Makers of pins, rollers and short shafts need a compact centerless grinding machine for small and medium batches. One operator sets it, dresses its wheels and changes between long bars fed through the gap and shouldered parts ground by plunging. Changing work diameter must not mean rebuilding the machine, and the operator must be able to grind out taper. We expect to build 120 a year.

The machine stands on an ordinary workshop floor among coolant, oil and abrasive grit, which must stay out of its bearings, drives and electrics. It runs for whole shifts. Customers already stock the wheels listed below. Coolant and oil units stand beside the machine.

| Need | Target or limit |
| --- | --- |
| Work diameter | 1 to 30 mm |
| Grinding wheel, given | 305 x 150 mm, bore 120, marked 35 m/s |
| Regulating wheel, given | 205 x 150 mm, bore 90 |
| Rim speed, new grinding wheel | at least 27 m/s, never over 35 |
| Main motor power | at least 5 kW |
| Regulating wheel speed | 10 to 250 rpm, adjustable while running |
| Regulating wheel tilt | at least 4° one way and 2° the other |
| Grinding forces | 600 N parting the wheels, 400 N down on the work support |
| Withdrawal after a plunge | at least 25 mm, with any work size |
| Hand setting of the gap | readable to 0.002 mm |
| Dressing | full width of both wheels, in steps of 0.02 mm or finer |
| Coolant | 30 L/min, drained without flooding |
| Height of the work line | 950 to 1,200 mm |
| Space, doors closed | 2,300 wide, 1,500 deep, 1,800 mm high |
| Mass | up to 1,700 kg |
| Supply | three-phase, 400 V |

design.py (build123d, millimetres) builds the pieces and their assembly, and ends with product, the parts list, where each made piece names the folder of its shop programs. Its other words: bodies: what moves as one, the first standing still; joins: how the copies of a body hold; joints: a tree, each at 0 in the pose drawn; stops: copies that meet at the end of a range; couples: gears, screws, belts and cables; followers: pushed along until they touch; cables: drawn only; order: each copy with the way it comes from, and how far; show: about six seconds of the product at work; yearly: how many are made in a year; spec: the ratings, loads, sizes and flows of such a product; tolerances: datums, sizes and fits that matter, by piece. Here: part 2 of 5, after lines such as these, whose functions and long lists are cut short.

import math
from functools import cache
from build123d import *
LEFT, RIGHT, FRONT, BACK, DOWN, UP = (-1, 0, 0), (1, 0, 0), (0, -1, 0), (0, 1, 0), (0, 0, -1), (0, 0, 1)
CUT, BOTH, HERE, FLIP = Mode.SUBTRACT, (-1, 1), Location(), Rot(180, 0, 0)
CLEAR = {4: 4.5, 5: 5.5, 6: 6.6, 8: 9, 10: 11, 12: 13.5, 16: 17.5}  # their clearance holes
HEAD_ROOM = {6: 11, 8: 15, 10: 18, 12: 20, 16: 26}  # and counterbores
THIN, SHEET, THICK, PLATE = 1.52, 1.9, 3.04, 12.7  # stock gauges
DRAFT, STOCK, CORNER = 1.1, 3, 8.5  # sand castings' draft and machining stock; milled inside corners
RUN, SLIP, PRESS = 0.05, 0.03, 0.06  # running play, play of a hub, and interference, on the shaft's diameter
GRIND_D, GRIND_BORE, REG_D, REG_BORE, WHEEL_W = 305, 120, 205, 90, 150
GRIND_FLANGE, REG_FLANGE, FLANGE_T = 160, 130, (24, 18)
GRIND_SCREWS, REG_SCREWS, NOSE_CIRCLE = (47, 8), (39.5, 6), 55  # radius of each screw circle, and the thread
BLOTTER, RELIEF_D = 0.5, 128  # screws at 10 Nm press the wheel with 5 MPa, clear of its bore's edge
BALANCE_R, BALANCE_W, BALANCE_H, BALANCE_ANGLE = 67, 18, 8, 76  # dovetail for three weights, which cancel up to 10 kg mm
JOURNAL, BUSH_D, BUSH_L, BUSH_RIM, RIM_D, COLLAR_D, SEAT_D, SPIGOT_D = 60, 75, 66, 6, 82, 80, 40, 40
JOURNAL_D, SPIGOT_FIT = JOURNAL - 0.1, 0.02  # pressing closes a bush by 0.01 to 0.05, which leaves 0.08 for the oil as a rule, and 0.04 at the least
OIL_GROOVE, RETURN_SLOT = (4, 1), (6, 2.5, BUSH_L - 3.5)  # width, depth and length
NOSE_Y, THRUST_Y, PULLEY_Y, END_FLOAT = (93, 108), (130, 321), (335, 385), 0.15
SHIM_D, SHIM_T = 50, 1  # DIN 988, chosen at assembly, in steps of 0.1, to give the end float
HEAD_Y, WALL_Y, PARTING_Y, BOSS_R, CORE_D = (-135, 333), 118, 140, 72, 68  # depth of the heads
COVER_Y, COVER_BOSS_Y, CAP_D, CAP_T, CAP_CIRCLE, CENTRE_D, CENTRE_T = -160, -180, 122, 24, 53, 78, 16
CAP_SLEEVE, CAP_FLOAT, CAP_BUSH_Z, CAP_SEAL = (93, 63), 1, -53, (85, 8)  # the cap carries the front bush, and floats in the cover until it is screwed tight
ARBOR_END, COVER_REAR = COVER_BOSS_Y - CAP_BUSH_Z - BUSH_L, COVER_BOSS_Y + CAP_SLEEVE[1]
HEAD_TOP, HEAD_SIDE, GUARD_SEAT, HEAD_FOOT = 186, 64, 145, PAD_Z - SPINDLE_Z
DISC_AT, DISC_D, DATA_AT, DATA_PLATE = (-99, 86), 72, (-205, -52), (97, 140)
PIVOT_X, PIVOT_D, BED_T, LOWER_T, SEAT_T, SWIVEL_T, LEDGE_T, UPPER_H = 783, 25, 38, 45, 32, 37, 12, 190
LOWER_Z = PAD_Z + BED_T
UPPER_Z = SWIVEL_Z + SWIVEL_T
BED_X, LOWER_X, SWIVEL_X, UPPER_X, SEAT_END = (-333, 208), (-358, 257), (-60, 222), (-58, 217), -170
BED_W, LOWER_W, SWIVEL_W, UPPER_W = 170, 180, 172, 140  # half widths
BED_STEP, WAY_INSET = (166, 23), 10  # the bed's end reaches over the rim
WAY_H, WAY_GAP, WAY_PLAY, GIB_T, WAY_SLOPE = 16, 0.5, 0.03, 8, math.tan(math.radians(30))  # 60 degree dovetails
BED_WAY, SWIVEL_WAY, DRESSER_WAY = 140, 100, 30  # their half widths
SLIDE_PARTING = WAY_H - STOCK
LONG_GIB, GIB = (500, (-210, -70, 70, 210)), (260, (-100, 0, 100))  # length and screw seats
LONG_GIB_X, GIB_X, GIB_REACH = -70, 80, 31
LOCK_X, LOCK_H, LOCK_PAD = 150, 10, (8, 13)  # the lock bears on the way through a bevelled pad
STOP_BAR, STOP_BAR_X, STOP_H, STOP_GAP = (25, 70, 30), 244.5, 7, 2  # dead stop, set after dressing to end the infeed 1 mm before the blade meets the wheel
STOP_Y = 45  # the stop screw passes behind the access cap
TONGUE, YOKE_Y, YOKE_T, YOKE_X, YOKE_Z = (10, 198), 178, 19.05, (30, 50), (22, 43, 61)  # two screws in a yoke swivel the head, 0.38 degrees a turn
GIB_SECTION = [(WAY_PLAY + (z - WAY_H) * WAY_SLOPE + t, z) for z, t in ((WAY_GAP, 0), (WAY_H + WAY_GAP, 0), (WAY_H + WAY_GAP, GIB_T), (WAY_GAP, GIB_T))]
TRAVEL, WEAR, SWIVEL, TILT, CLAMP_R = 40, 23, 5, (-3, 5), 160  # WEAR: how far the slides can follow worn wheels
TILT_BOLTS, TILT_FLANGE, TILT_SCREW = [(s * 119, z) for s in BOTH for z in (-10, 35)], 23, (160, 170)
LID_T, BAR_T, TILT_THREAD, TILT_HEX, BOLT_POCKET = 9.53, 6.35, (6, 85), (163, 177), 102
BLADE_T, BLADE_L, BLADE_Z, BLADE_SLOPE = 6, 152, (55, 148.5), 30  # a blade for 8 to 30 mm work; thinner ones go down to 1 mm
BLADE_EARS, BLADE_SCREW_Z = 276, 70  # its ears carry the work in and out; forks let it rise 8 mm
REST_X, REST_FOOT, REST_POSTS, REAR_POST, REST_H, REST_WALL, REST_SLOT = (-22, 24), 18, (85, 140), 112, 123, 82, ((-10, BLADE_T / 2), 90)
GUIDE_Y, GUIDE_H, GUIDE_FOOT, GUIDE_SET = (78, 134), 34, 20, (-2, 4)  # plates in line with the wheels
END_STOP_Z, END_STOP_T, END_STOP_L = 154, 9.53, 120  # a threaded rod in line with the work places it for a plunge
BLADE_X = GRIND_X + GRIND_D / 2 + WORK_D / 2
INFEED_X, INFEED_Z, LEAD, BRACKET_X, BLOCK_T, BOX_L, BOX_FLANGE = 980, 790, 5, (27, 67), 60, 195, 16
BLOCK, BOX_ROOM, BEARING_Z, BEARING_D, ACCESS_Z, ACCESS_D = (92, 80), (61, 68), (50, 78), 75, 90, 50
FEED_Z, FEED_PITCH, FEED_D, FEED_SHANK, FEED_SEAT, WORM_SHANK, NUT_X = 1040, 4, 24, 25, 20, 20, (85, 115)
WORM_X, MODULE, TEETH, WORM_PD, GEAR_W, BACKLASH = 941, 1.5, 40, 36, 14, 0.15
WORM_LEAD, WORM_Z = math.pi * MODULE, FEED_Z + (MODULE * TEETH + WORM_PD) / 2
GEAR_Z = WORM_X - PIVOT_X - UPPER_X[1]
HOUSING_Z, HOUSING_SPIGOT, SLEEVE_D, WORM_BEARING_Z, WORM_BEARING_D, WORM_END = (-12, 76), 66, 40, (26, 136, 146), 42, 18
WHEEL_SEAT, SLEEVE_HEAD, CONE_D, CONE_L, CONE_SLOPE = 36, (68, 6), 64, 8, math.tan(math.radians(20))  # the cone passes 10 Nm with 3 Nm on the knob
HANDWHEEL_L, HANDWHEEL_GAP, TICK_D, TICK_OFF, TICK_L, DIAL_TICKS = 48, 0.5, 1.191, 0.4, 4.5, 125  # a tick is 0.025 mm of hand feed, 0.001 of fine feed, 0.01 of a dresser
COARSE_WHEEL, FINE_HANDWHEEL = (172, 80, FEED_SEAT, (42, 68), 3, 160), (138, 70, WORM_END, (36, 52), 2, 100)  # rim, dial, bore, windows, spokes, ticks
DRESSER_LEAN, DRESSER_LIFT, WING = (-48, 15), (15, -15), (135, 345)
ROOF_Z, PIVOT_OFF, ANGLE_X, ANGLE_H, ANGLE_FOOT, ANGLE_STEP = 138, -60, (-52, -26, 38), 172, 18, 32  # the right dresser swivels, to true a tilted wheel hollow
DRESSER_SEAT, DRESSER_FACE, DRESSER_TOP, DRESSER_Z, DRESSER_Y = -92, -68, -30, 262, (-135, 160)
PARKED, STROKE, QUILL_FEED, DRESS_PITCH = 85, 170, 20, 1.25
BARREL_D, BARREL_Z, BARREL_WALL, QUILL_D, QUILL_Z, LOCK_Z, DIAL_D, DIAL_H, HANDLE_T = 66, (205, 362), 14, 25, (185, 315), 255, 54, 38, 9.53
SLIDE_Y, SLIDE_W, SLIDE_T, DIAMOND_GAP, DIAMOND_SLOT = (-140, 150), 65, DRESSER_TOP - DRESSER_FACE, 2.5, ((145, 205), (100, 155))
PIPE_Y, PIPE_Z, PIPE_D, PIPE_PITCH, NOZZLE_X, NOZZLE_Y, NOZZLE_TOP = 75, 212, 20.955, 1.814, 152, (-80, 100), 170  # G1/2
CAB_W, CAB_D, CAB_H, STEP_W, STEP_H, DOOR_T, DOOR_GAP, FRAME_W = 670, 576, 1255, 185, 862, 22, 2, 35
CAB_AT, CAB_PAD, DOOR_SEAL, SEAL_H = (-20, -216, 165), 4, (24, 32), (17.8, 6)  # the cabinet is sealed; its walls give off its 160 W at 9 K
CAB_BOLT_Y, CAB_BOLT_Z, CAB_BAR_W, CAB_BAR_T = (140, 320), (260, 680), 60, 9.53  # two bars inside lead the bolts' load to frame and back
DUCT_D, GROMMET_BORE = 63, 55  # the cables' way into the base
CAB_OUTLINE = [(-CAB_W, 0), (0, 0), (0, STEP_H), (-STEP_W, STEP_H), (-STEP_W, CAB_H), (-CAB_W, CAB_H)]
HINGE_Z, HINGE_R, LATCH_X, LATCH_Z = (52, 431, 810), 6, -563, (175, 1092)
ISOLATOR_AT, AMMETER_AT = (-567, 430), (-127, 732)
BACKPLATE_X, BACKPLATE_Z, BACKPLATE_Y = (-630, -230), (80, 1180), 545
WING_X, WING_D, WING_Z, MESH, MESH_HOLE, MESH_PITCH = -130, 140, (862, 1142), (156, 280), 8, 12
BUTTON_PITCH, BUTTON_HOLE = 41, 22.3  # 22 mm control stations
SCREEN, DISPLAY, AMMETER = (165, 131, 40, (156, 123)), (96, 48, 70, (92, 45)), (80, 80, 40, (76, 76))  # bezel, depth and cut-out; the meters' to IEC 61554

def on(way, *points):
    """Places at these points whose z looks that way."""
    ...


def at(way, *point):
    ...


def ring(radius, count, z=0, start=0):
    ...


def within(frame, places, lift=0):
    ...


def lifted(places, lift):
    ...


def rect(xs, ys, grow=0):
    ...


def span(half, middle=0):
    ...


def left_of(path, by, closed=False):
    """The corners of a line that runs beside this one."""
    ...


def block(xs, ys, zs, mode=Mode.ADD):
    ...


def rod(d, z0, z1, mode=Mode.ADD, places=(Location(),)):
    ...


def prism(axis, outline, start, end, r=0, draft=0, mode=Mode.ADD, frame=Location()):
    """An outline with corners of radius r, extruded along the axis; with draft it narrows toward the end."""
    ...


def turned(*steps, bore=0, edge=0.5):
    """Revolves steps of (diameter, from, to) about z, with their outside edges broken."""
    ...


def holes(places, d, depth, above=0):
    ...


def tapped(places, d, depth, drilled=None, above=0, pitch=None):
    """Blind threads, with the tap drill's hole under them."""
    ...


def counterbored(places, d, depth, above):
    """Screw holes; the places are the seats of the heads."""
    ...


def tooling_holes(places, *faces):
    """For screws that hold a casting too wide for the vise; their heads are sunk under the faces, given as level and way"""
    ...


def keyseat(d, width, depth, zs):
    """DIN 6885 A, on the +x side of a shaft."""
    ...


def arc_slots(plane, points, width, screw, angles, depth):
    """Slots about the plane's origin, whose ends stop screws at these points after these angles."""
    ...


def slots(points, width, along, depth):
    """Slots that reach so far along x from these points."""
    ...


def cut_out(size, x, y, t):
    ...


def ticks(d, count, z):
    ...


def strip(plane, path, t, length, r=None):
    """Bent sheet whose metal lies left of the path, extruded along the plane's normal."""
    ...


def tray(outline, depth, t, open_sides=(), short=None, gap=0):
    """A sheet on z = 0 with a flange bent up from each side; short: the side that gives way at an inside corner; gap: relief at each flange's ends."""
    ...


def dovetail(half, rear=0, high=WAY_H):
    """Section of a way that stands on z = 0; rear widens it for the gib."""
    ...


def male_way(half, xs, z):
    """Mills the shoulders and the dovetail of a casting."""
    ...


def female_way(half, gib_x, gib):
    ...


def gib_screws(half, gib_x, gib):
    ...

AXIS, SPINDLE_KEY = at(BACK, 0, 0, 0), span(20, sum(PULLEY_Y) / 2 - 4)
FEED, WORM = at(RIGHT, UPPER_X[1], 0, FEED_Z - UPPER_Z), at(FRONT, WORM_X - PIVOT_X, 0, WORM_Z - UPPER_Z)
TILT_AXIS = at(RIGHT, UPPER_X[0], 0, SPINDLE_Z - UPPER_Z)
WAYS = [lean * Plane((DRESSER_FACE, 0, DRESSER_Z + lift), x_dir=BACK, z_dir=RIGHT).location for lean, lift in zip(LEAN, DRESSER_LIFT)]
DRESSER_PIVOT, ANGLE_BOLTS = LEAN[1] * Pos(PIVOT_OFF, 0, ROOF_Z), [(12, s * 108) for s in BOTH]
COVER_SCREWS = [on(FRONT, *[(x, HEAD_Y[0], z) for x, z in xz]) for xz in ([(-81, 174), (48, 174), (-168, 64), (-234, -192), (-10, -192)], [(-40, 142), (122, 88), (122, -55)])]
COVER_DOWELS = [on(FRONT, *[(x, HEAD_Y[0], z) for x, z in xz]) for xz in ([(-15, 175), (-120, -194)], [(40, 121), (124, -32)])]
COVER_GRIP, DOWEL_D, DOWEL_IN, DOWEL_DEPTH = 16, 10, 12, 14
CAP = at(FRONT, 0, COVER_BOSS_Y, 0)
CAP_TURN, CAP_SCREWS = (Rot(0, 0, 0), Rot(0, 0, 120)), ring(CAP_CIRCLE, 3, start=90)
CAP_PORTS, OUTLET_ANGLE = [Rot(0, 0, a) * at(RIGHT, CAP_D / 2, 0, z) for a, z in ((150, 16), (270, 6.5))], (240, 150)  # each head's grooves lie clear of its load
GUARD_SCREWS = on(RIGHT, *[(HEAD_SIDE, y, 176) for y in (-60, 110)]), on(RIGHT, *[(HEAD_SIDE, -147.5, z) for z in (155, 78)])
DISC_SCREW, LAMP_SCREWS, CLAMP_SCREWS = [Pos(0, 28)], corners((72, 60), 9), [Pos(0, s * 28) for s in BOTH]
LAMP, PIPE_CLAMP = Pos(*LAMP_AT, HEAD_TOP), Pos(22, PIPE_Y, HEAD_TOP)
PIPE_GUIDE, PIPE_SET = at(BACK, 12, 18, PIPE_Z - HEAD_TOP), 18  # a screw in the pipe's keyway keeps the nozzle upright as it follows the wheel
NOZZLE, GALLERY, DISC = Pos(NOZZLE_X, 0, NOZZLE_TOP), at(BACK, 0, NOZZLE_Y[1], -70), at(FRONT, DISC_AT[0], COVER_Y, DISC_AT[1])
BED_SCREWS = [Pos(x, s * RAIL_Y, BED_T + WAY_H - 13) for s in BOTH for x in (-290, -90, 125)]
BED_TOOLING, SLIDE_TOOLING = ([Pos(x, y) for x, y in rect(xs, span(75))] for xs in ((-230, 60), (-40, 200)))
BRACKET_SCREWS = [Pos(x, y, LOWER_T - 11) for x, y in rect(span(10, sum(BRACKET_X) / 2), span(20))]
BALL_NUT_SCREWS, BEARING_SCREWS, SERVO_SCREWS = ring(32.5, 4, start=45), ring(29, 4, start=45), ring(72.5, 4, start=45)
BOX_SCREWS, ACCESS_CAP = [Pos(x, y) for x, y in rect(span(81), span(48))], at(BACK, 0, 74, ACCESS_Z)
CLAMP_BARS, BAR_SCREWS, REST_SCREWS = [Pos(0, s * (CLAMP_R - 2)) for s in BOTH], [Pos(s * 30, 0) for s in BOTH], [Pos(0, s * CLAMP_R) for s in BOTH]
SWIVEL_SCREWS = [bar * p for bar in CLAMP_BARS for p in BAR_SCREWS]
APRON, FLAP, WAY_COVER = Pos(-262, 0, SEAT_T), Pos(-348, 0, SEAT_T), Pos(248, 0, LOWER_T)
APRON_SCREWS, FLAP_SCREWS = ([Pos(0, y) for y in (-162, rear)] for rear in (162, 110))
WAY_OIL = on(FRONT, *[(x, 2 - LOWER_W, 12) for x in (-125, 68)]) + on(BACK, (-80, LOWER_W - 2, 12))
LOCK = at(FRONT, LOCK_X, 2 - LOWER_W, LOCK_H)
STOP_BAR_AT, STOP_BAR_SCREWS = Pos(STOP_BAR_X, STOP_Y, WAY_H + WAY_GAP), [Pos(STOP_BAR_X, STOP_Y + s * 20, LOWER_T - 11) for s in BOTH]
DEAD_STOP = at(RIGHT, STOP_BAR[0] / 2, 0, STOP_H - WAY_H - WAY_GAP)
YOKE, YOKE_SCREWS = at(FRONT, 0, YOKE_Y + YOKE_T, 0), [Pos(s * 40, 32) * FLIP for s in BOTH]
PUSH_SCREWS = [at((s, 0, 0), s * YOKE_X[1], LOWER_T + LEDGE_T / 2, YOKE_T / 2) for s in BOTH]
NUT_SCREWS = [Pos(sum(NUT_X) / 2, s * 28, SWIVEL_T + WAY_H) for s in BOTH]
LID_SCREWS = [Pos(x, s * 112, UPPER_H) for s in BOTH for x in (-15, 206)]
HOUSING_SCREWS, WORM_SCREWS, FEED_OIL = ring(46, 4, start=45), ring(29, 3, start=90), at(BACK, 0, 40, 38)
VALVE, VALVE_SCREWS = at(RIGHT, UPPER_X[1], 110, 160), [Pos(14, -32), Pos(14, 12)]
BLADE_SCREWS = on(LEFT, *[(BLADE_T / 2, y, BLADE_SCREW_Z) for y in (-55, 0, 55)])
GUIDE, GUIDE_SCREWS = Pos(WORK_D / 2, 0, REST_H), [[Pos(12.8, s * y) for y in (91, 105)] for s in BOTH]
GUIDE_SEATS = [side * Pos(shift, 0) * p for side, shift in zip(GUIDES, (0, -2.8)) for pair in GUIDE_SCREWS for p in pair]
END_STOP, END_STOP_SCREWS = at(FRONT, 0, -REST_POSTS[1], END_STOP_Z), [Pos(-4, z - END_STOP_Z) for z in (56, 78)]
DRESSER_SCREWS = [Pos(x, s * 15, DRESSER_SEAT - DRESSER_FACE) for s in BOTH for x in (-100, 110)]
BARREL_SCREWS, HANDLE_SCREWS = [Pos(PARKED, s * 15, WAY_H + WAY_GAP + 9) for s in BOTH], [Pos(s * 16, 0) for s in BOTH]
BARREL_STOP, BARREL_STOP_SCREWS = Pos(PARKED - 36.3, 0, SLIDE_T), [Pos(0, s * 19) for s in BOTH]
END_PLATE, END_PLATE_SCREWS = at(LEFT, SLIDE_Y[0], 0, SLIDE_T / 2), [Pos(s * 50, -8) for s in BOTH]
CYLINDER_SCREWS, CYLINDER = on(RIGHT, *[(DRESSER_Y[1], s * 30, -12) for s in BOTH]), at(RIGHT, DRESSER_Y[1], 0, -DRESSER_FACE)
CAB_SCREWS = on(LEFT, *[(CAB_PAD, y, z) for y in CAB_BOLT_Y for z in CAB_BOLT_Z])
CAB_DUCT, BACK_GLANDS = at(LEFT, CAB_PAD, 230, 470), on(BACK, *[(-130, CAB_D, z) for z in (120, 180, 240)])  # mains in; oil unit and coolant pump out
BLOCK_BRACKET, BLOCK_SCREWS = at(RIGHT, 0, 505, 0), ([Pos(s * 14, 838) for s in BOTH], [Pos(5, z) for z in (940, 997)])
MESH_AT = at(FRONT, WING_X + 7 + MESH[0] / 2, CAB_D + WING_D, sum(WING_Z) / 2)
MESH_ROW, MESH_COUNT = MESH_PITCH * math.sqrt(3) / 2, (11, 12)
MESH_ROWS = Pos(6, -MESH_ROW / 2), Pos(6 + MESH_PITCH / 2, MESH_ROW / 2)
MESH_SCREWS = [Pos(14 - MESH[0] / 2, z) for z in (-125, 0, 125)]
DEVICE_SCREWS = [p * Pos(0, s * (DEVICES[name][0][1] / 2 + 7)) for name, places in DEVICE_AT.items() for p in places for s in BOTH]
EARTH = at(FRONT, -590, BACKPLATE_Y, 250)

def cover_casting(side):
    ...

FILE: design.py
def make_cover(side):
    with BuildPart() as cover:
        add(cover_casting(side))
        block(span(300), (HEAD_Y[0], 0), span(300), CUT)
        rod(104, HEAD_Y[0], COVER_REAR, places=[AXIS])
        block(span(300), (COVER_BOSS_Y, -200), span(300), CUT)
        rod(CAP_SLEEVE[0] + CAP_FLOAT, COVER_BOSS_Y, COVER_REAR, CUT, [AXIS])
        counterbored(lifted(COVER_SCREWS[side], COVER_GRIP), 8, COVER_GRIP, above=10)
        rod(DOWEL_D, 0, DOWEL_DEPTH, CUT, COVER_DOWELS[side])
        tapped(within(CAP, CAP_SCREWS), 6, 14)
        if not side:
            block((HEAD_SIDE, 100), (-200, 0), span(300), CUT)
            tapped([*GUARD_SCREWS[1], *within(DISC, DISC_SCREW)], 6, 12)
            holes([DISC], 40, 30)
    return cover.part


def make_wheel_cover():
    return make_cover(0)


def make_regulating_cover():
    return make_cover(1)


def make_inspection_disc():
    with BuildPart() as disc:
        rod(DISC_D, 0, THICK)
        rod(CLEAR[6], 0, THICK, CUT, DISC_SCREW)
    return disc.part


def make_guard_plate():
    with BuildPart() as plate:
        prism("Z", [(COVER_Y, 66), (-100, 66), (-100, 147), (PARTING_Y, 147), (PARTING_Y, 263), (COVER_Y, 263)], 0, THICK, 4)
        rod(CLEAR[6] + 0.9, 0, THICK, CUT, [Pos(p.position.Y, p.position.Z) for group in GUARD_SCREWS for p in group])
        with BuildSketch():
            SlotCenterPoint((PARTING_Y, PIPE_Z), (PIPE_Y, PIPE_Z), 30)
        extrude(amount=THICK, mode=CUT)  # it comes off past the pipe, and lets the valve draw back
    return plate.part


# Spindle and arbor are two pieces, pressed together on a spigot and screwed face to ground face, since the lathe takes 300 mm
SPINDLE_STEPS = [(SPIGOT_D + SPIGOT_FIT, NOSE_Y[0] - 8, NOSE_Y[0]), (130, *NOSE_Y), (COLLAR_D, NOSE_Y[1], THRUST_Y[0] - END_FLOAT),
                 (JOURNAL_D, THRUST_Y[0] - END_FLOAT, THRUST_Y[1] - SHIM_T), (SEAT_D - SLIP, THRUST_Y[1] - SHIM_T, PULLEY_Y[1] - 4)]
FRONT_JOURNAL = JOURNAL_D, ARBOR_END, -102

def make_spindle():
    with BuildPart() as spindle:
        turned(*SPINDLE_STEPS, edge=1)
        holes(ring(NOSE_CIRCLE, 6, NOSE_Y[1]), CLEAR[8], NOSE_Y[1] - NOSE_Y[0])
        tapped([Pos(0, 0, SPINDLE_STEPS[-1][2])], 12, 24)
        keyseat(SEAT_D, 12, 5, SPINDLE_KEY)
    return spindle.part


def make_arbor(bore, flange, circle, screw, blotter=0):
    nose, collar = 3 - WHEEL_W / 2, WHEEL_W / 2 + blotter
    with BuildPart() as arbor:
        turned(FRONT_JOURNAL, (JOURNAL + 0.8, FRONT_JOURNAL[2], nose), (bore - 0.1, nose, collar), (flange, collar, NOSE_Y[0]), edge=1)
        holes([Pos(0, 0, NOSE_Y[0])], SPIGOT_D, 10)
        tapped(ring(NOSE_CIRCLE, 6, NOSE_Y[0]), 8, 12, drilled=14)
        tapped(within(at(DOWN, 0, 0, nose), ring(circle, 6)), screw, 2 * screw + 1)
    return arbor.part


def make_flange(d, t, circle, screw):
    with BuildPart() as flange:
        turned((d, 0, t), bore=JOURNAL + 1, edge=2)
        rod(CLEAR[screw], 0, t, CUT, ring(circle, 6))
    return flange.part


def make_grinding_arbor():
    return make_arbor(GRIND_BORE, GRIND_FLANGE, *GRIND_SCREWS, BLOTTER)


def make_regulating_arbor():
    return make_arbor(REG_BORE, REG_FLANGE, *REG_SCREWS)


def balance_half(z):
    """Half the width of the balancing groove, at a level over the flange's face."""
    return BALANCE_W / 2 - (z + BALANCE_H) / math.tan(math.radians(BALANCE_ANGLE))


def grinding_flange_blank():
    with BuildPart() as flange:
        add(make_flange(GRIND_FLANGE, FLANGE_T[0], *GRIND_SCREWS))
        rod(RELIEF_D, 0, 1, CUT)
    return flange.part


def make_grinding_flange():
    with BuildPart() as flange:
        add(grinding_flange_blank())
        with BuildSketch(Plane.XZ):
            Polygon(*[(BALANCE_R + s * balance_half(z), FLANGE_T[0] + z) for s, z in ((-1, 0), (-1, -BALANCE_H), (1, -BALANCE_H), (1, 0))], align=None)
        revolve(axis=Axis.Z, mode=CUT)
        holes(ring(BALANCE_R, 2, FLANGE_T[0]), BALANCE_W + 1, BALANCE_H)  # the weights go in here
    return flange.part


def make_regulating_flange():
    return make_flange(REG_FLANGE, FLANGE_T[1], *REG_SCREWS)


def make_balance_weight():
    """Its set screw bears on the groove's floor, and lifts its cone into the dovetail."""
    foot, neck = 0.5 - BALANCE_H, 0.5
    with BuildPart() as weight:
        with Locations((0, 0, (foot + neck) / 2)):
            Cone(balance_half(foot), balance_half(neck), neck - foot)
        turned((2 * balance_half(neck), neck, 5), (23, 5, 16), edge=1)
        rod(2 * balance_half(neck), neck, 5)
        rod(6, foot, 16, CUT)
    return weight.part


def make_bush():
    (width, depth), (slot_w, slot_depth, slot_l) = OIL_GROOVE, RETURN_SLOT
    with BuildPart() as bush:
        turned((RIM_D, 0, BUSH_RIM), (BUSH_D + PRESS, BUSH_RIM, BUSH_L), bore=JOURNAL, edge=1)
        block((0, JOURNAL / 2 + depth), span(width / 2), (0, BUSH_L), CUT)
        block((0, RIM_D), span(width / 2), (0, depth), CUT)
        prism("X", rect(span(slot_w / 2), (-slot_w, slot_l)), slot_depth - BUSH_D / 2, -RIM_D, 2.5, mode=CUT)
    return bush.part


def make_thrust_collar():
    with BuildPart() as collar:
        turned((COLLAR_D, THRUST_Y[1], PULLEY_Y[0]), bore=SEAT_D, edge=1)
    return collar.part

def make_bearing_cap():
    """With the journal held at the middle of its play, it is centred by three feelers before its screws are tightened, so the third bush lies in line with the other two."""
    with BuildPart() as cap:
        turned((CAP_SLEEVE[0], -CAP_SLEEVE[1], 0), (CAP_D, 0, CAP_T), bore=BUSH_D, edge=1)
        rod(CAP_SEAL[0], -CAP_SLEEVE[1], CAP_BUSH_Z + BUSH_RIM, CUT)
        rod(6 + CAP_FLOAT, 0, CAP_T, CUT, CAP_SCREWS)
        rod(HEAD_ROOM[6], CAP_T - 6, CAP_T, CUT, CAP_SCREWS)
        tapped(CAP_PORTS, 6, 7, drilled=26)
    return cap.part


def make_cap_centre():
    with BuildPart() as centre:
        turned((BUSH_D + PRESS, -5, 0), (CENTRE_D, 0, CENTRE_T))
    return centre.part


def make_pipe_clamp():
    high = PIPE_Z - HEAD_TOP
    with BuildPart() as clamp:
        prism("X", [(-38, 0), (38, 0), (38, 14), (18, 14), (18, high + 26), (-18, high + 26), (-18, 14), (-38, 14)], -22, 22, 5)
        holes([at(RIGHT, 22, 0, high)], 21.5, 44)
        holes([Pos(0, 0, high + 26)], 8, 20)
        holes([PIPE_GUIDE], 6, 12)
        rod(CLEAR[6], 0, 14, CUT, CLAMP_SCREWS)
    return clamp.part


COCK_X, COCK_L, PIPE_IN, PIPE_BORE, PIPE_KEYWAY = (-106, 103), 48, 11, 13, 2  # the pipe's threads are set in locking sealant
PIPE_X = COCK_X[0] + COCK_L / 2 - PIPE_IN, COCK_X[1] - COCK_L / 2 + PIPE_IN


def make_coolant_pipe():
    screw = (PIPE_CLAMP * PIPE_GUIDE).position.X
    with BuildPart() as pipe:
        turned((PIPE_D, *PIPE_X), bore=PIPE_BORE)
        keyseat(PIPE_D, 6.4, PIPE_KEYWAY, (screw - 3.2, screw + PIPE_SET + 3.2))
    return pipe.part


def make_nozzle():
    with BuildPart() as nozzle:
        prism("Y", [(-32, 0), (-2, -115), (16, -115), (16, 0)], *NOZZLE_Y, 2)
        tapped([Pos(0, PIPE_Y)], PIPE_D, 14, pitch=PIPE_PITCH)
        holes([Pos(0, PIPE_Y)], 9, 70)
        tapped([GALLERY], 20, 14, drilled=166, pitch=2.5)
        holes(on(DOWN, *[(5, y, -115) for y in range(-60, 61, 20)]), 6.5, 45)  # jets
    return nozzle.part


# ---------------------------------------------------------------- slides

@cache
def bed_casting():
    with BuildPart() as bed:
        prism("Z", rect(BED_X, span(BED_W)), -2.5, BED_T + 2.5, 6, DRAFT)
        prism("Z", rect(BED_X, span(BED_WAY + 10), -7), BED_T + 2.5, BED_T + WAY_H + 2.5, 3, DRAFT)
    return bed.part


def make_bed():
    with BuildPart() as bed:
        add(bed_casting())
        block(span(400), span(200), (-5, 0), CUT)
        block((BED_STEP[0], 400), span(200), (0, BED_STEP[1]), CUT)
        male_way(BED_WAY, BED_X, BED_T)
        prism("Z", rect((BRACKET_X[0] - WEAR, BRACKET_X[1] + TRAVEL), span(44)), 0, 60, CORNER, mode=CUT)  # its ends stop the infeed
        counterbored(BED_SCREWS, 12, 50, above=15)
        tooling_holes(BED_TOOLING, (BED_T + WAY_H, UP))
    return bed.part


@cache
def lower_slide_casting():
    with BuildPart() as slide:
        for z in (-STOCK, LOWER_T + STOCK):
            prism("Z", rect(LOWER_X, span(LOWER_W)), SLIDE_PARTING, z, 6, DRAFT)
        prism("Z", rect((-400, SEAT_END - STOCK), span(200)), LOWER_T + STOCK, SEAT_T + STOCK, draft=5, mode=CUT)
        prism("Z", rect(span(400), span(BED_WAY - 12, 4)), -STOCK, SLIDE_PARTING, draft=5, mode=CUT)
    return slide.part


def make_lower_slide():
    with BuildPart() as slide:
        add(lower_slide_casting())
        for xs, zs in ((span(400), (-5, 0)), (span(400), (LOWER_T, 60)), ((-400, SEAT_END), (SEAT_T, 60))):
            block(xs, span(200), zs, CUT)
        female_way(BED_WAY, LONG_GIB_X, LONG_GIB)
        holes([Pos(0, 0, LOWER_T)], PIVOT_D, LOWER_T)
        counterbored([*BRACKET_SCREWS, *STOP_BAR_SCREWS], 10, 20, above=12)
        tapped([*lifted(SWIVEL_SCREWS, LOWER_T), *within(Pos(BLADE_X - PIVOT_X, 0, SEAT_T), REST_SCREWS)], 10, 20)
        tapped([*within(APRON, APRON_SCREWS), *within(FLAP, FLAP_SCREWS), *within(WAY_COVER, APRON_SCREWS)], 6, 10)
        holes([*WAY_OIL, LOCK], 18, 0, above=4)
        tapped(WAY_OIL, 6, 7, drilled=48)
        tapped([LOCK], 10, 32, drilled=48)
        prism("Y", rect(span(YOKE_X[1] + 12), (YOKE_Z[0] - 2, 70)), YOKE_Y, 190, CORNER, mode=CUT)
        tapped(within(YOKE, YOKE_SCREWS, -YOKE_T), 8, 14)
        tooling_holes(SLIDE_TOOLING, (LOWER_T, UP), (WAY_H + WAY_GAP, DOWN))
    return slide.part


def make_lock_pad():
    d, length = LOCK_PAD
    with BuildPart() as pad:
        rod(d, -d, length)
        prism("X", [(-d, -d * WAY_SLOPE), (d, d * WAY_SLOPE), (d, -d), (-d, -d)], -d, d, mode=CUT)
    return pad.part


def make_stop_bar():
    with BuildPart() as bar:
        block(span(STOP_BAR[0] / 2), span(STOP_BAR[1] / 2), (-STOP_BAR[2], 0))
        holes([DEAD_STOP], 10, STOP_BAR[0])
        holes([Pos(0, p.position.Y - STOP_Y) for p in STOP_BAR_SCREWS], 10, STOP_BAR[2])
    return bar.part


def make_yoke():
    (inner, outer), (low, middle, high) = YOKE_X, YOKE_Z
    half = [(outer, low), (outer, high), (inner, high), (inner, middle)]
    with BuildPart() as yoke:
        prism("Z", [*half, *[(-x, y) for x, y in half[::-1]]], 0, YOKE_T, 2)
        holes(YOKE_SCREWS, CLEAR[8], YOKE_T)
        holes(PUSH_SCREWS, 8, outer - inner)
    return yoke.part


def make_gib(gib=GIB):
    with BuildPart() as strip_:
        prism("X", GIB_SECTION, *span(gib[0] / 2))
        holes(gib_screws(0, 0, gib), 8.5, 30)
    return strip_.part


def make_long_gib():
    return make_gib(LONG_GIB)


def make_nut_bracket():
    top = LOWER_Z + WAY_H + WAY_GAP - INFEED_Z
    with BuildPart() as bracket:
        prism("Z", rect(span(35), (-40, top)), BRACKET_X[0] - BRACKET_X[1], 0, 2)
        holes([Location()], 50.5, 40)
        tapped(BALL_NUT_SCREWS, 8, 16)
        tapped(on(BACK, *[(p.position.Y, top, p.position.X - BRACKET_X[1]) for p in BRACKET_SCREWS]), 10, 21)
    return bracket.part


def make_bearing_block():
    with BuildPart() as bearing_block:
        prism("Z", rect(span(BLOCK[0]), span(BLOCK[1])), 0, BLOCK_T, 6)
        rod(40, 0, BLOCK_T, CUT)
        rod(BEARING_D, BEARING_Z[0], BLOCK_T, CUT)
        tapped(lifted(BEARING_SCREWS, BEARING_Z[0]), 6, 14)
        rod(CLEAR[10], 0, BLOCK_T, CUT, BOX_SCREWS)
    return bearing_block.part


@cache
def servo_box_casting():
    with BuildPart() as box:
        prism("Z", rect(span(BLOCK[0]), span(BLOCK[1])), -STOCK, BOX_FLANGE, 6, DRAFT)
        prism("Z", rect(span(71), span(78)), BOX_FLANGE, BOX_L + STOCK, 8, DRAFT)
        prism("Z", rect(*map(span, BOX_ROOM)), -STOCK, BOX_L - 15, 22, DRAFT, CUT)
    return box.part


def make_servo_box():
    with BuildPart() as box:
        add(servo_box_casting())
        for zs in ((-5, 0), (BOX_L, BOX_L + 5)):
            block(span(100), span(100), zs, CUT)
        holes([Pos(0, 0, BOX_L)], 110.1, 15)  # pilot of a 130 mm servo flange
        tapped(lifted(SERVO_SCREWS, BOX_L), 8, 14)
        rod(CLEAR[10], 0, BOX_FLANGE, CUT, BOX_SCREWS)
        holes([ACCESS_CAP], ACCESS_D, 14)
        tapped(on(LEFT, *[(-71, 55, z) for z in (28, 43)]), 4, 5)  # for a cable clip
        holes([ACCESS_CAP], 58, 0, above=5)
    return box.part


def make_access_cap():
    with BuildPart() as cap:
        turned((ACCESS_D - 0.2, -9, 0), (56, 0, 30), edge=1.5)
    return cap.part


@cache
def swivel_plate_casting():
    with BuildPart() as plate:
        prism("Z", rect(SWIVEL_X, span(SWIVEL_W)), -STOCK, LEDGE_T + STOCK, 6, DRAFT)
        prism("Z", rect(span(TONGUE[0]), (UPPER_W, TONGUE[1])), -STOCK, LEDGE_T + STOCK, 3, DRAFT)
        prism("Z", rect(SWIVEL_X, span(UPPER_W + 5), -2), LEDGE_T + STOCK, SWIVEL_T + STOCK, 4, DRAFT)
        prism("Z", rect(SWIVEL_X, span(SWIVEL_WAY + 10), -7), SWIVEL_T + STOCK, SWIVEL_T + WAY_H + STOCK, 3, DRAFT)
    return plate.part


def make_swivel_plate():
    with BuildPart() as plate:
        add(swivel_plate_casting())
        block(span(300), span(200), (-5, 0), CUT)
        male_way(SWIVEL_WAY, SWIVEL_X, SWIVEL_T)
        for side in BOTH:
            block(span(300), (side * UPPER_W, side * 200), (LEDGE_T, 60), CUT)
        rod(PIVOT_D, 0, 60, CUT)
        arc_slots(Plane.XY, [tuple(p.position)[:2] for p in SWIVEL_SCREWS], 11.5, 10, span(SWIVEL), LEDGE_T)
        tapped(NUT_SCREWS, 8, 17)
    return plate.part


def make_pivot_pin():
    with BuildPart() as pin:
        turned((PIVOT_D + PRESS, -22, 0), (PIVOT_D - RUN, 0, 20), edge=1)
    return pin.part


def make_clamp_bar():
    with BuildPart() as bar:
        prism("Z", rect(span(52), span(13)), 0, BAR_T, 4)
        rod(CLEAR[10], 0, BAR_T, CUT, BAR_SCREWS)
    return bar.part


@cache
def upper_slide_casting():
    room = [(-35, -94), (29, -94), (29, -118), (195, -118), (195, 118), (29, 118), (29, 94), (-35, 94)]
    with BuildPart() as slide:
        for z in (-STOCK, UPPER_H + STOCK):
            prism("Z", rect((UPPER_X[0] - 6, UPPER_X[1] + 6), span(UPPER_W + 2)), SLIDE_PARTING, z, 6, DRAFT)
        prism("Z", room, UPPER_H + STOCK, 34, 10, DRAFT, CUT)
        prism("Z", rect(span(400), span(SWIVEL_WAY - 12, 4)), -STOCK, SLIDE_PARTING, draft=5, mode=CUT)
    return slide.part


def make_upper_slide():
    window = rect((UPPER_X[0] + TILT_FLANGE, 15), (58, 168))
    with BuildPart() as slide:
        add(upper_slide_casting())
        block(UPPER_X, span(200), (0, UPPER_H), Mode.INTERSECT)
        female_way(SWIVEL_WAY, GIB_X, GIB)
        prism("Z", rect((NUT_X[0] - TRAVEL, NUT_X[1] + WEAR), span(47)), 0, 40, CORNER, mode=CUT)  # its ends stop the hand feed
        for side in BOTH:
            prism("Y", window, side * BOLT_POCKET, side * 150, CORNER, mode=CUT)
        arc_slots(Plane(TILT_AXIS), TILT_BOLTS, CLEAR[12], 12, TILT, TILT_FLANGE)
        rod(PIVOT_D, 0, 30, CUT, [TILT_AXIS])
        holes([FEED], HOUSING_SPIGOT, 30)
        tapped(within(FEED, HOUSING_SCREWS), 5, 12)
        rod(WORM_BEARING_D, 100, 150, CUT, [WORM])
        rod(72, WORM_BEARING_Z[1], 150, CUT, [WORM])
        tapped(within(WORM, WORM_SCREWS, WORM_BEARING_Z[1]), 5, 14)
        tapped([*LID_SCREWS, *within(VALVE, VALVE_SCREWS)], 6, 13)
    return slide.part


def make_top_cover():
    left, right = UPPER_X[0] + 4, UPPER_X[1]
    with BuildPart() as cover:
        prism("Z", [(left, -138), (right, -138), (right, 138), (0, 138), (-10, 195), (left, 195)], 0, LID_T, 5)  # the tilt screw stands on the ear
        rod(CLEAR[6] + 0.4, 0, LID_T, CUT, lifted(LID_SCREWS, -UPPER_H))
    return cover.part


def make_tilt_screw():
    with BuildPart() as screw:
        turned((8, 0, TILT_THREAD[0]), (12, *TILT_THREAD), (9, TILT_THREAD[1], 135), (22, 135, TILT_HEX[1]), edge=1)
        with Locations(*ring(8.5, 6, TILT_HEX[0], 30)):
            block((0, 5), span(10), (0, 20), CUT)  # 17 mm hexagon
    return screw.part


def make_feed_nut():
    high = FEED_Z - UPPER_Z - WAY_H
    with BuildPart() as nut:
        prism("Z", [(-37, -high), (37, -high), (37, 16 - high), (18, 16 - high), (18, 20), (-18, 20), (-18, 16 - high), (-37, 16 - high)], 0, NUT_X[1] - NUT_X[0], 3.5)
        rod(FEED_D, 0, 30, CUT)
        holes(on(BACK, *[(p.position.Y, 16 - high, p.position.X - NUT_X[0]) for p in NUT_SCREWS]), CLEAR[8], 16)
    return nut.part

FEED_END, CONE_END = HOUSING_Z[1] + HANDWHEEL_GAP + HANDWHEEL_L, HOUSING_Z[1] + CONE_L
FEED_THREAD, RING_THREAD, RING_D, RING_PITCH, RING_L = (-174, -84), (CONE_END + 0.5, CONE_END + 15), 22, 1.5, 14
FEED_KEY, WORM_KEY = span(10, FEED_END - 14), span(10, WORM_BEARING_Z[2] + 14)


def make_feed_screw():
    collar, end = GEAR_Z - GEAR_W / 2, FEED_END - 2.5
    with BuildPart() as screw:
        turned((FEED_D, *FEED_THREAD), (18.5, FEED_THREAD[1], collar - 9), (42, collar - 9, collar), (FEED_SHANK - RUN, collar, CONE_END - 5), (19.5, CONE_END - 5, RING_THREAD[0]),
               (RING_D, *RING_THREAD), (FEED_SEAT - RUN, RING_THREAD[1], end), edge=0.8)
        tapped([Pos(0, 0, end)], 10, 21)
        keyseat(FEED_SEAT, 6, 3.5, FEED_KEY)
    return screw.part


def make_feed_sleeve():
    """It carries the worm wheel and takes the feed's thrust; the knob presses the handwheel on its cone, and so engages the fine feed."""
    head = HOUSING_Z[1] - SLEEVE_HEAD[1]
    with BuildPart() as sleeve:
        turned((WHEEL_SEAT + PRESS, *span(GEAR_W / 2, GEAR_Z)), (SLEEVE_D - RUN, GEAR_Z + GEAR_W / 2, head), (SLEEVE_HEAD[0], head, HOUSING_Z[1]))
        with Locations((0, 0, HOUSING_Z[1] + CONE_L / 2)):
            Cone(CONE_D / 2, CONE_D / 2 - CONE_L * CONE_SLOPE, CONE_L)
        rod(FEED_SHANK, GEAR_Z - GEAR_W, CONE_END, CUT)
    return sleeve.part


HOUSING_NOSE = GEAR_Z + GEAR_W / 2 + END_FLOAT


def make_feed_housing():
    with BuildPart() as housing:
        turned((52, HOUSING_NOSE, HOUSING_Z[0]), (HOUSING_SPIGOT - RUN, HOUSING_Z[0], 0), (104, 0, 10), (80, 10, HOUSING_Z[1]), bore=SLEEVE_D)
        holes([Pos(0, 0, HOUSING_Z[1])], SLEEVE_HEAD[0] + 1, SLEEVE_HEAD[1])
        rod(CLEAR[5], 0, 10, CUT, HOUSING_SCREWS)
        tapped([FEED_OIL], 6, 7, drilled=22)
        ticks(80, 1, HOUSING_Z[1])
    return housing.part


HELIX = math.degrees(math.atan(MODULE / WORM_PD))


def make_worm_wheel():
    r, base = MODULE * TEETH / 2, MODULE * TEETH / 2 * math.cos(math.radians(20))
    twist = math.degrees(GEAR_W * math.tan(math.radians(HELIX)) / r)

    def flank(radius, side, tooth):
        roll = math.acos(base / max(radius, base))
        half = (math.pi * MODULE / 2 - BACKLASH) / (2 * r) + math.tan(math.radians(20)) - math.radians(20) - math.tan(roll) + roll
        return Vector(radius, 0).rotate(Axis.Z, math.degrees(side * half) + tooth * 360 / TEETH - twist / 2)

    radii = r - 1.25 * MODULE, r, r + MODULE
    with BuildPart() as wheel:
        with BuildSketch(Plane.XY.offset(-GEAR_W / 2), mode=Mode.PRIVATE) as section:
            with BuildLine():
                for k in range(TEETH):
                    rise, fall = [flank(a, -1, k) for a in radii], [flank(a, 1, k) for a in radii[::-1]]
                    ThreePointArc(*rise)
                    Line(rise[-1], fall[0])
                    ThreePointArc(*fall)
                    Line(fall[-1], flank(radii[0], -1, k + 1))
            make_face()
        add(Solid.extrude_linear_with_rotation(section.sketch.face(), (0, 0, 0), (0, 0, GEAR_W), twist))
        rod(WHEEL_SEAT, -GEAR_W, GEAR_W, CUT)
    return wheel.part


WORM_L = 36


def worm_blank():
    seat = WORM_BEARING_Z[2] + END_FLOAT
    with BuildPart() as worm:
        turned((WORM_PD + 2 * MODULE, *span(WORM_L / 2)), (30, WORM_L / 2, WORM_BEARING_Z[0]), (WORM_SHANK - RUN, WORM_BEARING_Z[0], seat), (WORM_END - SLIP, seat, seat + HANDWHEEL_L - 2))
        tapped([Pos(0, 0, seat + HANDWHEEL_L - 2)], 10, 19)
        keyseat(WORM_END, 6, 3.5, WORM_KEY)
    return worm.part

def make_worm():
    flank, start = math.tan(math.radians(20)), -5.25 * WORM_LEAD
    widths = [(WORM_PD / 2 + h, WORM_LEAD / 4 + h * flank) for h in (-1.25 * MODULE, 1.2 * MODULE)]
    groove = Face(Wire.make_polygon([(r, 0, start + s * w) for s, rows in ((-1, widths), (1, widths[::-1])) for r, w in rows]))
    turn = Solid.sweep(groove, Edge.make_helix(WORM_LEAD, WORM_LEAD, WORM_PD / 2, (0, 0, start)), is_frenet=True)
    with BuildPart() as worm:
        add(worm_blank())
        for k in range(10):
            add(Pos(0, 0, k * WORM_LEAD) * turn, mode=CUT)
    return worm.part


def make_worm_bearing():
    inner, seat, outer = WORM_BEARING_Z
    with BuildPart() as bearing:
        turned((WORM_BEARING_D - RUN, inner, seat), (70, seat, outer), bore=WORM_SHANK)
        holes(lifted(WORM_SCREWS, outer), CLEAR[5], 10)
        holes(lifted(WORM_SCREWS, outer), 9.5, 5.5)
        ticks(70, 1, outer)
    return bearing.part


CUP = [(CONE_D / 2 - (HANDWHEEL_GAP + z) * CONE_SLOPE, z) for z in (0, CONE_L + 0.5)] + [(20, CONE_L + 0.5), (20, 23.5)]  # fits the cone and clears the lock nut


def make_handwheel(sizes=COARSE_WHEEL, cup=CUP):
    (d, dial, bore, window, spokes, divisions), rim = sizes, HANDWHEEL_L - 20
    with BuildPart() as wheel:
        with BuildSketch(Plane.XZ) as section:
            Polygon((bore / 2, cup[-1][1] if cup else 0), *cup[::-1], (dial / 2, 0), (dial / 2, rim), (d / 2, rim), (d / 2, HANDWHEEL_L), (bore / 2, HANDWHEEL_L), align=None)
            fillet(section.vertices().group_by(Axis.X)[-1], 7)
        revolve(axis=Axis.Z)
        with BuildSketch(Plane.XY.offset(rim)) as windows:
            Circle(window[1])
            Circle(window[0], mode=CUT)
            with PolarLocations(d / 4, spokes, 180):
                Rectangle(d / 2, 14, mode=CUT)
            fillet(windows.vertices(), 7)
        extrude(amount=20, mode=CUT)
        block((0, bore / 2 + 2.8), span(3), (0, HANDWHEEL_L), CUT)
        ticks(dial, divisions, 0)
    return wheel.part


def make_fine_handwheel():
    return make_handwheel(FINE_HANDWHEEL, [])


def make_work_rest():
    """Its rear post is narrow, to let the carrier pass as the wheel wears."""
    inner, front = REST_POSTS
    halves = [[(s * y, z) for y, z in ((178, 0), (178, REST_FOOT), (outer, REST_FOOT), (outer, REST_H), (inner, REST_H), (inner, REST_WALL))] for s, outer in ((1, REAR_POST), (-1, front))]
    with BuildPart() as rest:
        prism("X", halves[0] + halves[1][::-1], *REST_X, CORNER)
        block(REST_X, (inner, REAR_POST), (REST_H - CORNER, REST_H))
        block(REST_X, (-inner, -front), (REST_H - CORNER, REST_H))
        prism("X", rect(span(inner), (BLADE_Z[0], 200)), REST_X[0], BLADE_T / 2, CORNER, mode=CUT)
        block(REST_SLOT[0], span(200), (REST_SLOT[1], REST_H), CUT)  # takes the blade's ears
        tapped(within(END_STOP, END_STOP_SCREWS), 6, 12)
        tapped(GUIDE_SEATS, 5, 12)
        holes(BLADE_SCREWS, 6, REST_X[1])
        rod(CLEAR[10], 0, REST_FOOT, CUT, REST_SCREWS)
    return rest.part


def make_blade():
    high, ear = BLADE_Z[1] - BLADE_Z[0], REST_SLOT[1] + 1 - BLADE_Z[0]
    with BuildPart() as blade:
        prism("X", [(0, 0), (high, 0), (high - BLADE_T * math.tan(math.radians(BLADE_SLOPE)), BLADE_T), (0, BLADE_T)], *span(BLADE_EARS / 2))
        for s in BOTH:
            prism("Z", rect(sorted((s * BLADE_L / 2, s * BLADE_EARS)), (-10, ear)), 0, BLADE_T, 5, mode=CUT)
        slots([Pos(p.position.Y, 0) * Rot(0, 0, 90) for p in BLADE_SCREWS], 7, (0, BLADE_SCREW_Z - BLADE_Z[0]), BLADE_T)
    return blade.part


def make_guide(side):
    near, far = [BOTH[side] * y for y in GUIDE_Y]
    with BuildPart() as guide:
        strip(Plane.XZ.offset(-max(near, far)), [(0, GUIDE_H), (0, 0), (GUIDE_FOOT, 0)], THIN, abs(far - near))
        block((0, GUIDE_FOOT), (BOTH[side] * REAR_POST, far), (0, 6), CUT)
        slots(GUIDE_SCREWS[side], CLEAR[5], [-x for x in GUIDE_SET[::-1]], THIN)
    return guide.part


def make_front_guide():
    return make_guide(0)


def make_rear_guide():
    return make_guide(1)


def make_end_stop():
    """Its fork lets it lift off for through-fed bars."""
    with BuildPart() as stop:
        prism("Z", rect((-16, 8), (-104, 12)), 0, END_STOP_T, 3)
        rod(CLEAR[6], 0, END_STOP_T, CUT)
        slots([END_STOP_SCREWS[1] * Rot(0, 0, 90)], CLEAR[6], (-40, 0), END_STOP_T)
    return stop.part


def make_skirt(path, t, r, screws=APRON_SCREWS):
    """A strip across the lower slide, held by two screws."""
    front, rear = (p.position.Y + s * 14 for p, s in zip(screws, BOTH))
    with BuildPart() as skirt:
        strip(Plane.XZ.offset(-rear), path, t, rear - front, r)
        rod(CLEAR[6] + 0.4, 0, t, CUT, screws)
    return skirt.part


def make_apron():
    return make_skirt([(-12, 0), (22, 0), (180, 44)], 3, 40)


def make_flap():
    return make_skirt([(-62, -58), (-62, 0), (11, 0)], 3, 40, FLAP_SCREWS)


def make_way_cover():
    return make_skirt([(-8, 0), (54, 0), (54, -18)], SHEET, SHEET)


# ---------------------------------------------------------------- dressers

@cache
def dresser_angle_casting():
    left, middle, right = ANGLE_X
    with BuildPart() as angle:
        prism("Z", rect((left, right), (HEAD_Y[0], PARTING_Y)), -STOCK, ANGLE_FOOT, 4, DRAFT)
        prism("Z", rect((left, middle), (HEAD_Y[0], PARTING_Y)), -STOCK, ANGLE_H, 4, DRAFT)
    return angle.part


def make_dresser_angle():
    with BuildPart() as angle:
        add(dresser_angle_casting())
        block(span(100), span(200), (-5, 0), CUT)
        block((DRESSER_SEAT - PIVOT_OFF, 0), span(200), (ANGLE_STEP, 200), CUT)
        rod(PIVOT_D, 0, ANGLE_FOOT, CUT)
        arc_slots(Plane.XY, ANGLE_BOLTS, CLEAR[12], 12, [-a for a in TILT[::-1]], ANGLE_FOOT)
        holes(within(DRESSER_PIVOT.inverse() * WAYS[1], DRESSER_SCREWS), 8, 25)
    return angle.part


def make_dresser_base():
    with BuildPart() as base:
        block(DRESSER_Y, span(70), (DRESSER_SEAT - DRESSER_FACE, 0))
        prism("X", dovetail(DRESSER_WAY), *DRESSER_Y)
        counterbored(lifted(DRESSER_SCREWS, 25), 8, 25, above=20)
        tapped(CYLINDER_SCREWS, 8, 16)
    return base.part


def make_dresser_slide():
    with BuildPart() as slide:
        prism("Z", rect(SLIDE_Y, span(SLIDE_W)), 0, SLIDE_T, 3)
        female_way(DRESSER_WAY, 0, GIB)
        rod(CLEAR[8], 0, 20, CUT, BARREL_SCREWS)
        rod(HEAD_ROOM[8], -30, 0, CUT, BARREL_SCREWS)
        tapped(within(END_PLATE, END_PLATE_SCREWS), 5, 8)
        tapped(within(BARREL_STOP, BARREL_STOP_SCREWS), 6, 14)
    return slide.part


def make_barrel_stop():
    with BuildPart() as stop:
        prism("Z", rect(span(8), span(28)), 0, PLATE, 2)
        rod(CLEAR[6], 0, PLATE, CUT, BARREL_STOP_SCREWS)
    return stop.part


def make_end_plate():
    with BuildPart() as plate:
        prism("Z", rect(span(SLIDE_W - 2), span(SLIDE_T / 2)), 0, THICK, 2)
        rod(CLEAR[5], 0, THICK, CUT, END_PLATE_SCREWS)
    return plate.part


BARREL_PORTS = {"lock": at(FRONT, 0, 2 - BARREL_D / 2, LOCK_Z), "guide": at(RIGHT, BARREL_D / 2, 0, 235), "oil": at(FRONT, 0, -BARREL_D / 2, BARREL_Z[1] - 9),
                "rod": on(BACK, *[(0, BARREL_D / 2 - 2, DRESSER_Z + lift) for lift in DRESSER_LIFT])}


def make_barrel():
    """It fits either dresser, and so has the holes of both."""
    top = BARREL_Z[1] - BARREL_WALL
    with BuildPart() as barrel:
        turned((BARREL_D, *BARREL_Z), bore=12, edge=1)
        rod(QUILL_D - 0.5, BARREL_Z[0], top, CUT)
        rod(QUILL_D, BARREL_Z[0], top - 12, CUT)
        block((DRESSER_TOP, -40), span(40), BARREL_Z, CUT)
        tapped(on(LEFT, *[(DRESSER_TOP, 0, z) for z in sorted({DRESSER_Z + lift + p.position.Y for lift in DRESSER_LIFT for p in BARREL_SCREWS})]), 8, 10, drilled=13)
        holes([BARREL_PORTS["lock"], *BARREL_PORTS["rod"]], 18, 0, above=3)
        tapped(BARREL_PORTS["rod"], 10, 11, drilled=14)
        holes([BARREL_PORTS["lock"]], 10, 22)
        holes([BARREL_PORTS["guide"]], 6, 22)
        tapped([BARREL_PORTS["oil"]], 6, 12, drilled=29)
        ticks(BARREL_D, 1, BARREL_Z[1])
    return barrel.part


GUIDE_SLOT = (BARREL_PORTS["guide"].position.Z - 3.2 - 3, BARREL_PORTS["guide"].position.Z + 3.2 + QUILL_FEED)


def make_quill():
    with BuildPart() as quill:
        turned((QUILL_D - RUN, *QUILL_Z))
        tapped([Pos(0, 0, QUILL_Z[1])], 12, 42, pitch=DRESS_PITCH)
        tapped([at(DOWN, 0, 0, QUILL_Z[0])], 10, 15)
        keyseat(QUILL_D, 6.4, 3, GUIDE_SLOT)  # the guide screw keeps it from turning, and ends its travel
    return quill.part


DRESS_THREAD = (QUILL_Z[1] - 36, BARREL_Z[1] - BARREL_WALL - 10)


def make_dresser_screw():
    under = BARREL_Z[1] - BARREL_WALL
    with BuildPart() as screw:
        turned((12, *DRESS_THREAD), (10, DRESS_THREAD[1], under - 6), (22, under - 6, under), (12 - RUN, under, BARREL_Z[1] + DIAL_H - 3))
        block((5, 7), span(6), span(6, BARREL_Z[1] + DIAL_H / 2), CUT)  # flat for the dial's set screw
    return screw.part


def make_dial():
    with BuildPart() as dial:
        turned((DIAL_D, 0, DIAL_H), bore=12)
        holes([at(RIGHT, DIAL_D / 2, 0, DIAL_H / 2)], 6, DIAL_D / 2)
        tapped(lifted(HANDLE_SCREWS, DIAL_H), 5, 9)
        ticks(DIAL_D, DIAL_TICKS, 0)
    return dial.part


def make_dial_handle():
    with BuildPart() as handle:
        with BuildSketch():
            SlotOverall(92, 24)
        extrude(amount=HANDLE_T)
        rod(7, 0, HANDLE_T, CUT, HANDLE_SCREWS)
    return handle.part


def make_cylinder_bracket():
    low = DRESSER_SEAT
    with BuildPart() as bracket:
        prism("Z", [(-46, low), (46, low), (46, low + 30), (24, 26), (-24, 26), (-46, low + 30)], 0, PLATE, 6)
        rod(24, 0, PLATE, CUT)
        rod(CLEAR[8], 0, PLATE, CUT, [Pos(p.position.Y, p.position.Z + DRESSER_FACE) for p in CYLINDER_SCREWS])
    return bracket.part


# ---------------------------------------------------------------- cabinet

def make_cabinet_shell():
    with BuildPart() as shell:
        strip(Plane.XZ.offset(SHEET - CAB_D), [CAB_OUTLINE[k] for k in (4, 5, 0, 1)], SHEET, CAB_D - SHEET - THICK)
    return shell.part


def make_cabinet_side():
    to_cabinet = Pos(*[-v for v in CAB_AT])
    with BuildPart() as side:
        strip(Plane.XZ.offset(SHEET - CAB_D), [(0, SHEET), *CAB_OUTLINE[2:4], (-STEP_W, CAB_H - SHEET)], THICK, CAB_D - SHEET - THICK)
        rod(CLEAR[12] + 0.5, 0, 40, CUT, within(to_cabinet, CAB_SCREWS))
        rod(DUCT_D, 0, 40, CUT, [to_cabinet * CAB_DUCT])
        holes(within(BLOCK_BRACKET, BLOCK_SCREWS[0]), 6, THICK)
    return side.part


def make_cabinet_bar():
    with BuildPart() as bar:
        prism("Z", rect((CAB_AT[1] + THICK, CAB_AT[1] + CAB_D - SHEET), span(CAB_BAR_W / 2)), 0, CAB_BAR_T, 2)
        rod(CLEAR[12], 0, CAB_BAR_T, CUT, [Pos(y, 0) for y in CAB_BOLT_Y])
    return bar.part


def make_cabinet_back():
    with BuildPart() as back:
        prism("Y", CAB_OUTLINE, CAB_D - SHEET, CAB_D, 2 * SHEET)
        holes(BACK_GLANDS, 25.5, SHEET)
    return back.part


def make_cabinet_frame():
    with BuildPart() as frame:
        prism("Y", CAB_OUTLINE, 0, THICK, 2 * SHEET)
        prism("Y", left_of(CAB_OUTLINE, FRAME_W, closed=True), 0, THICK, 8, mode=CUT)
    return frame.part

def make_door():
    with BuildPart() as door:  # y of the piece points down
        tray([(x, -z) for x, z in CAB_OUTLINE[::-1]], DOOR_T, SHEET, short=1)
        rod(BUTTON_HOLE, 0, SHEET, CUT, [Pos(x, -z) for x, z in [ISOLATOR_AT, *[(LATCH_X, z) for z in LATCH_Z]]])
        cut_out(AMMETER, AMMETER_AT[0], -AMMETER_AT[1], SHEET)
    return door.part


def make_backplate():
    (left, right), back = BACKPLATE_X, CAB_D - SHEET
    with BuildPart() as plate:
        strip(Plane.XY.offset(BACKPLATE_Z[0]), [(left, back), (left, BACKPLATE_Y), (right, BACKPLATE_Y), (right, back)], THICK, BACKPLATE_Z[1] - BACKPLATE_Z[0])
        holes([*DEVICE_SCREWS, EARTH], 5, THICK)
    return plate.part


def make_spacer():
    with BuildPart() as spacer:
        turned((30, 0, CAB_PAD - CAB_AT[0]), bore=13)
    return spacer.part


def make_guard_wing():
    with BuildPart() as wing:
        strip(Plane.XY.offset(WING_Z[0]), [(-280, CAB_D), (WING_X, CAB_D), (WING_X, CAB_D + WING_D), (WING_X + 34, CAB_D + WING_D)], THICK, WING_Z[1] - WING_Z[0])
        holes(within(MESH_AT, MESH_SCREWS), 5, THICK)
    return wing.part


def make_mesh_guard():
    with BuildPart() as mesh:
        prism("Z", rect(span(MESH[0] / 2), span(MESH[1] / 2)), 0, THIN, 4)
        rod(6, 0, THIN, CUT, MESH_SCREWS)
        rod(MESH_HOLE, -1, 2 * THIN, CUT, [first * p for first in MESH_ROWS for p in GridLocations(MESH_PITCH, 2 * MESH_ROW, *MESH_COUNT)])
    return mesh.part


def make_valve_bracket():
    with BuildPart() as bracket:
        strip(Plane.XZ.offset(-1014), [(-39, 31), (-39, 0), (31, 0)], THICK, 192)
        rod(CLEAR[6] + 0.4, 0, THICK, CUT, [p for group in BLOCK_SCREWS for p in group])
    return bracket.part
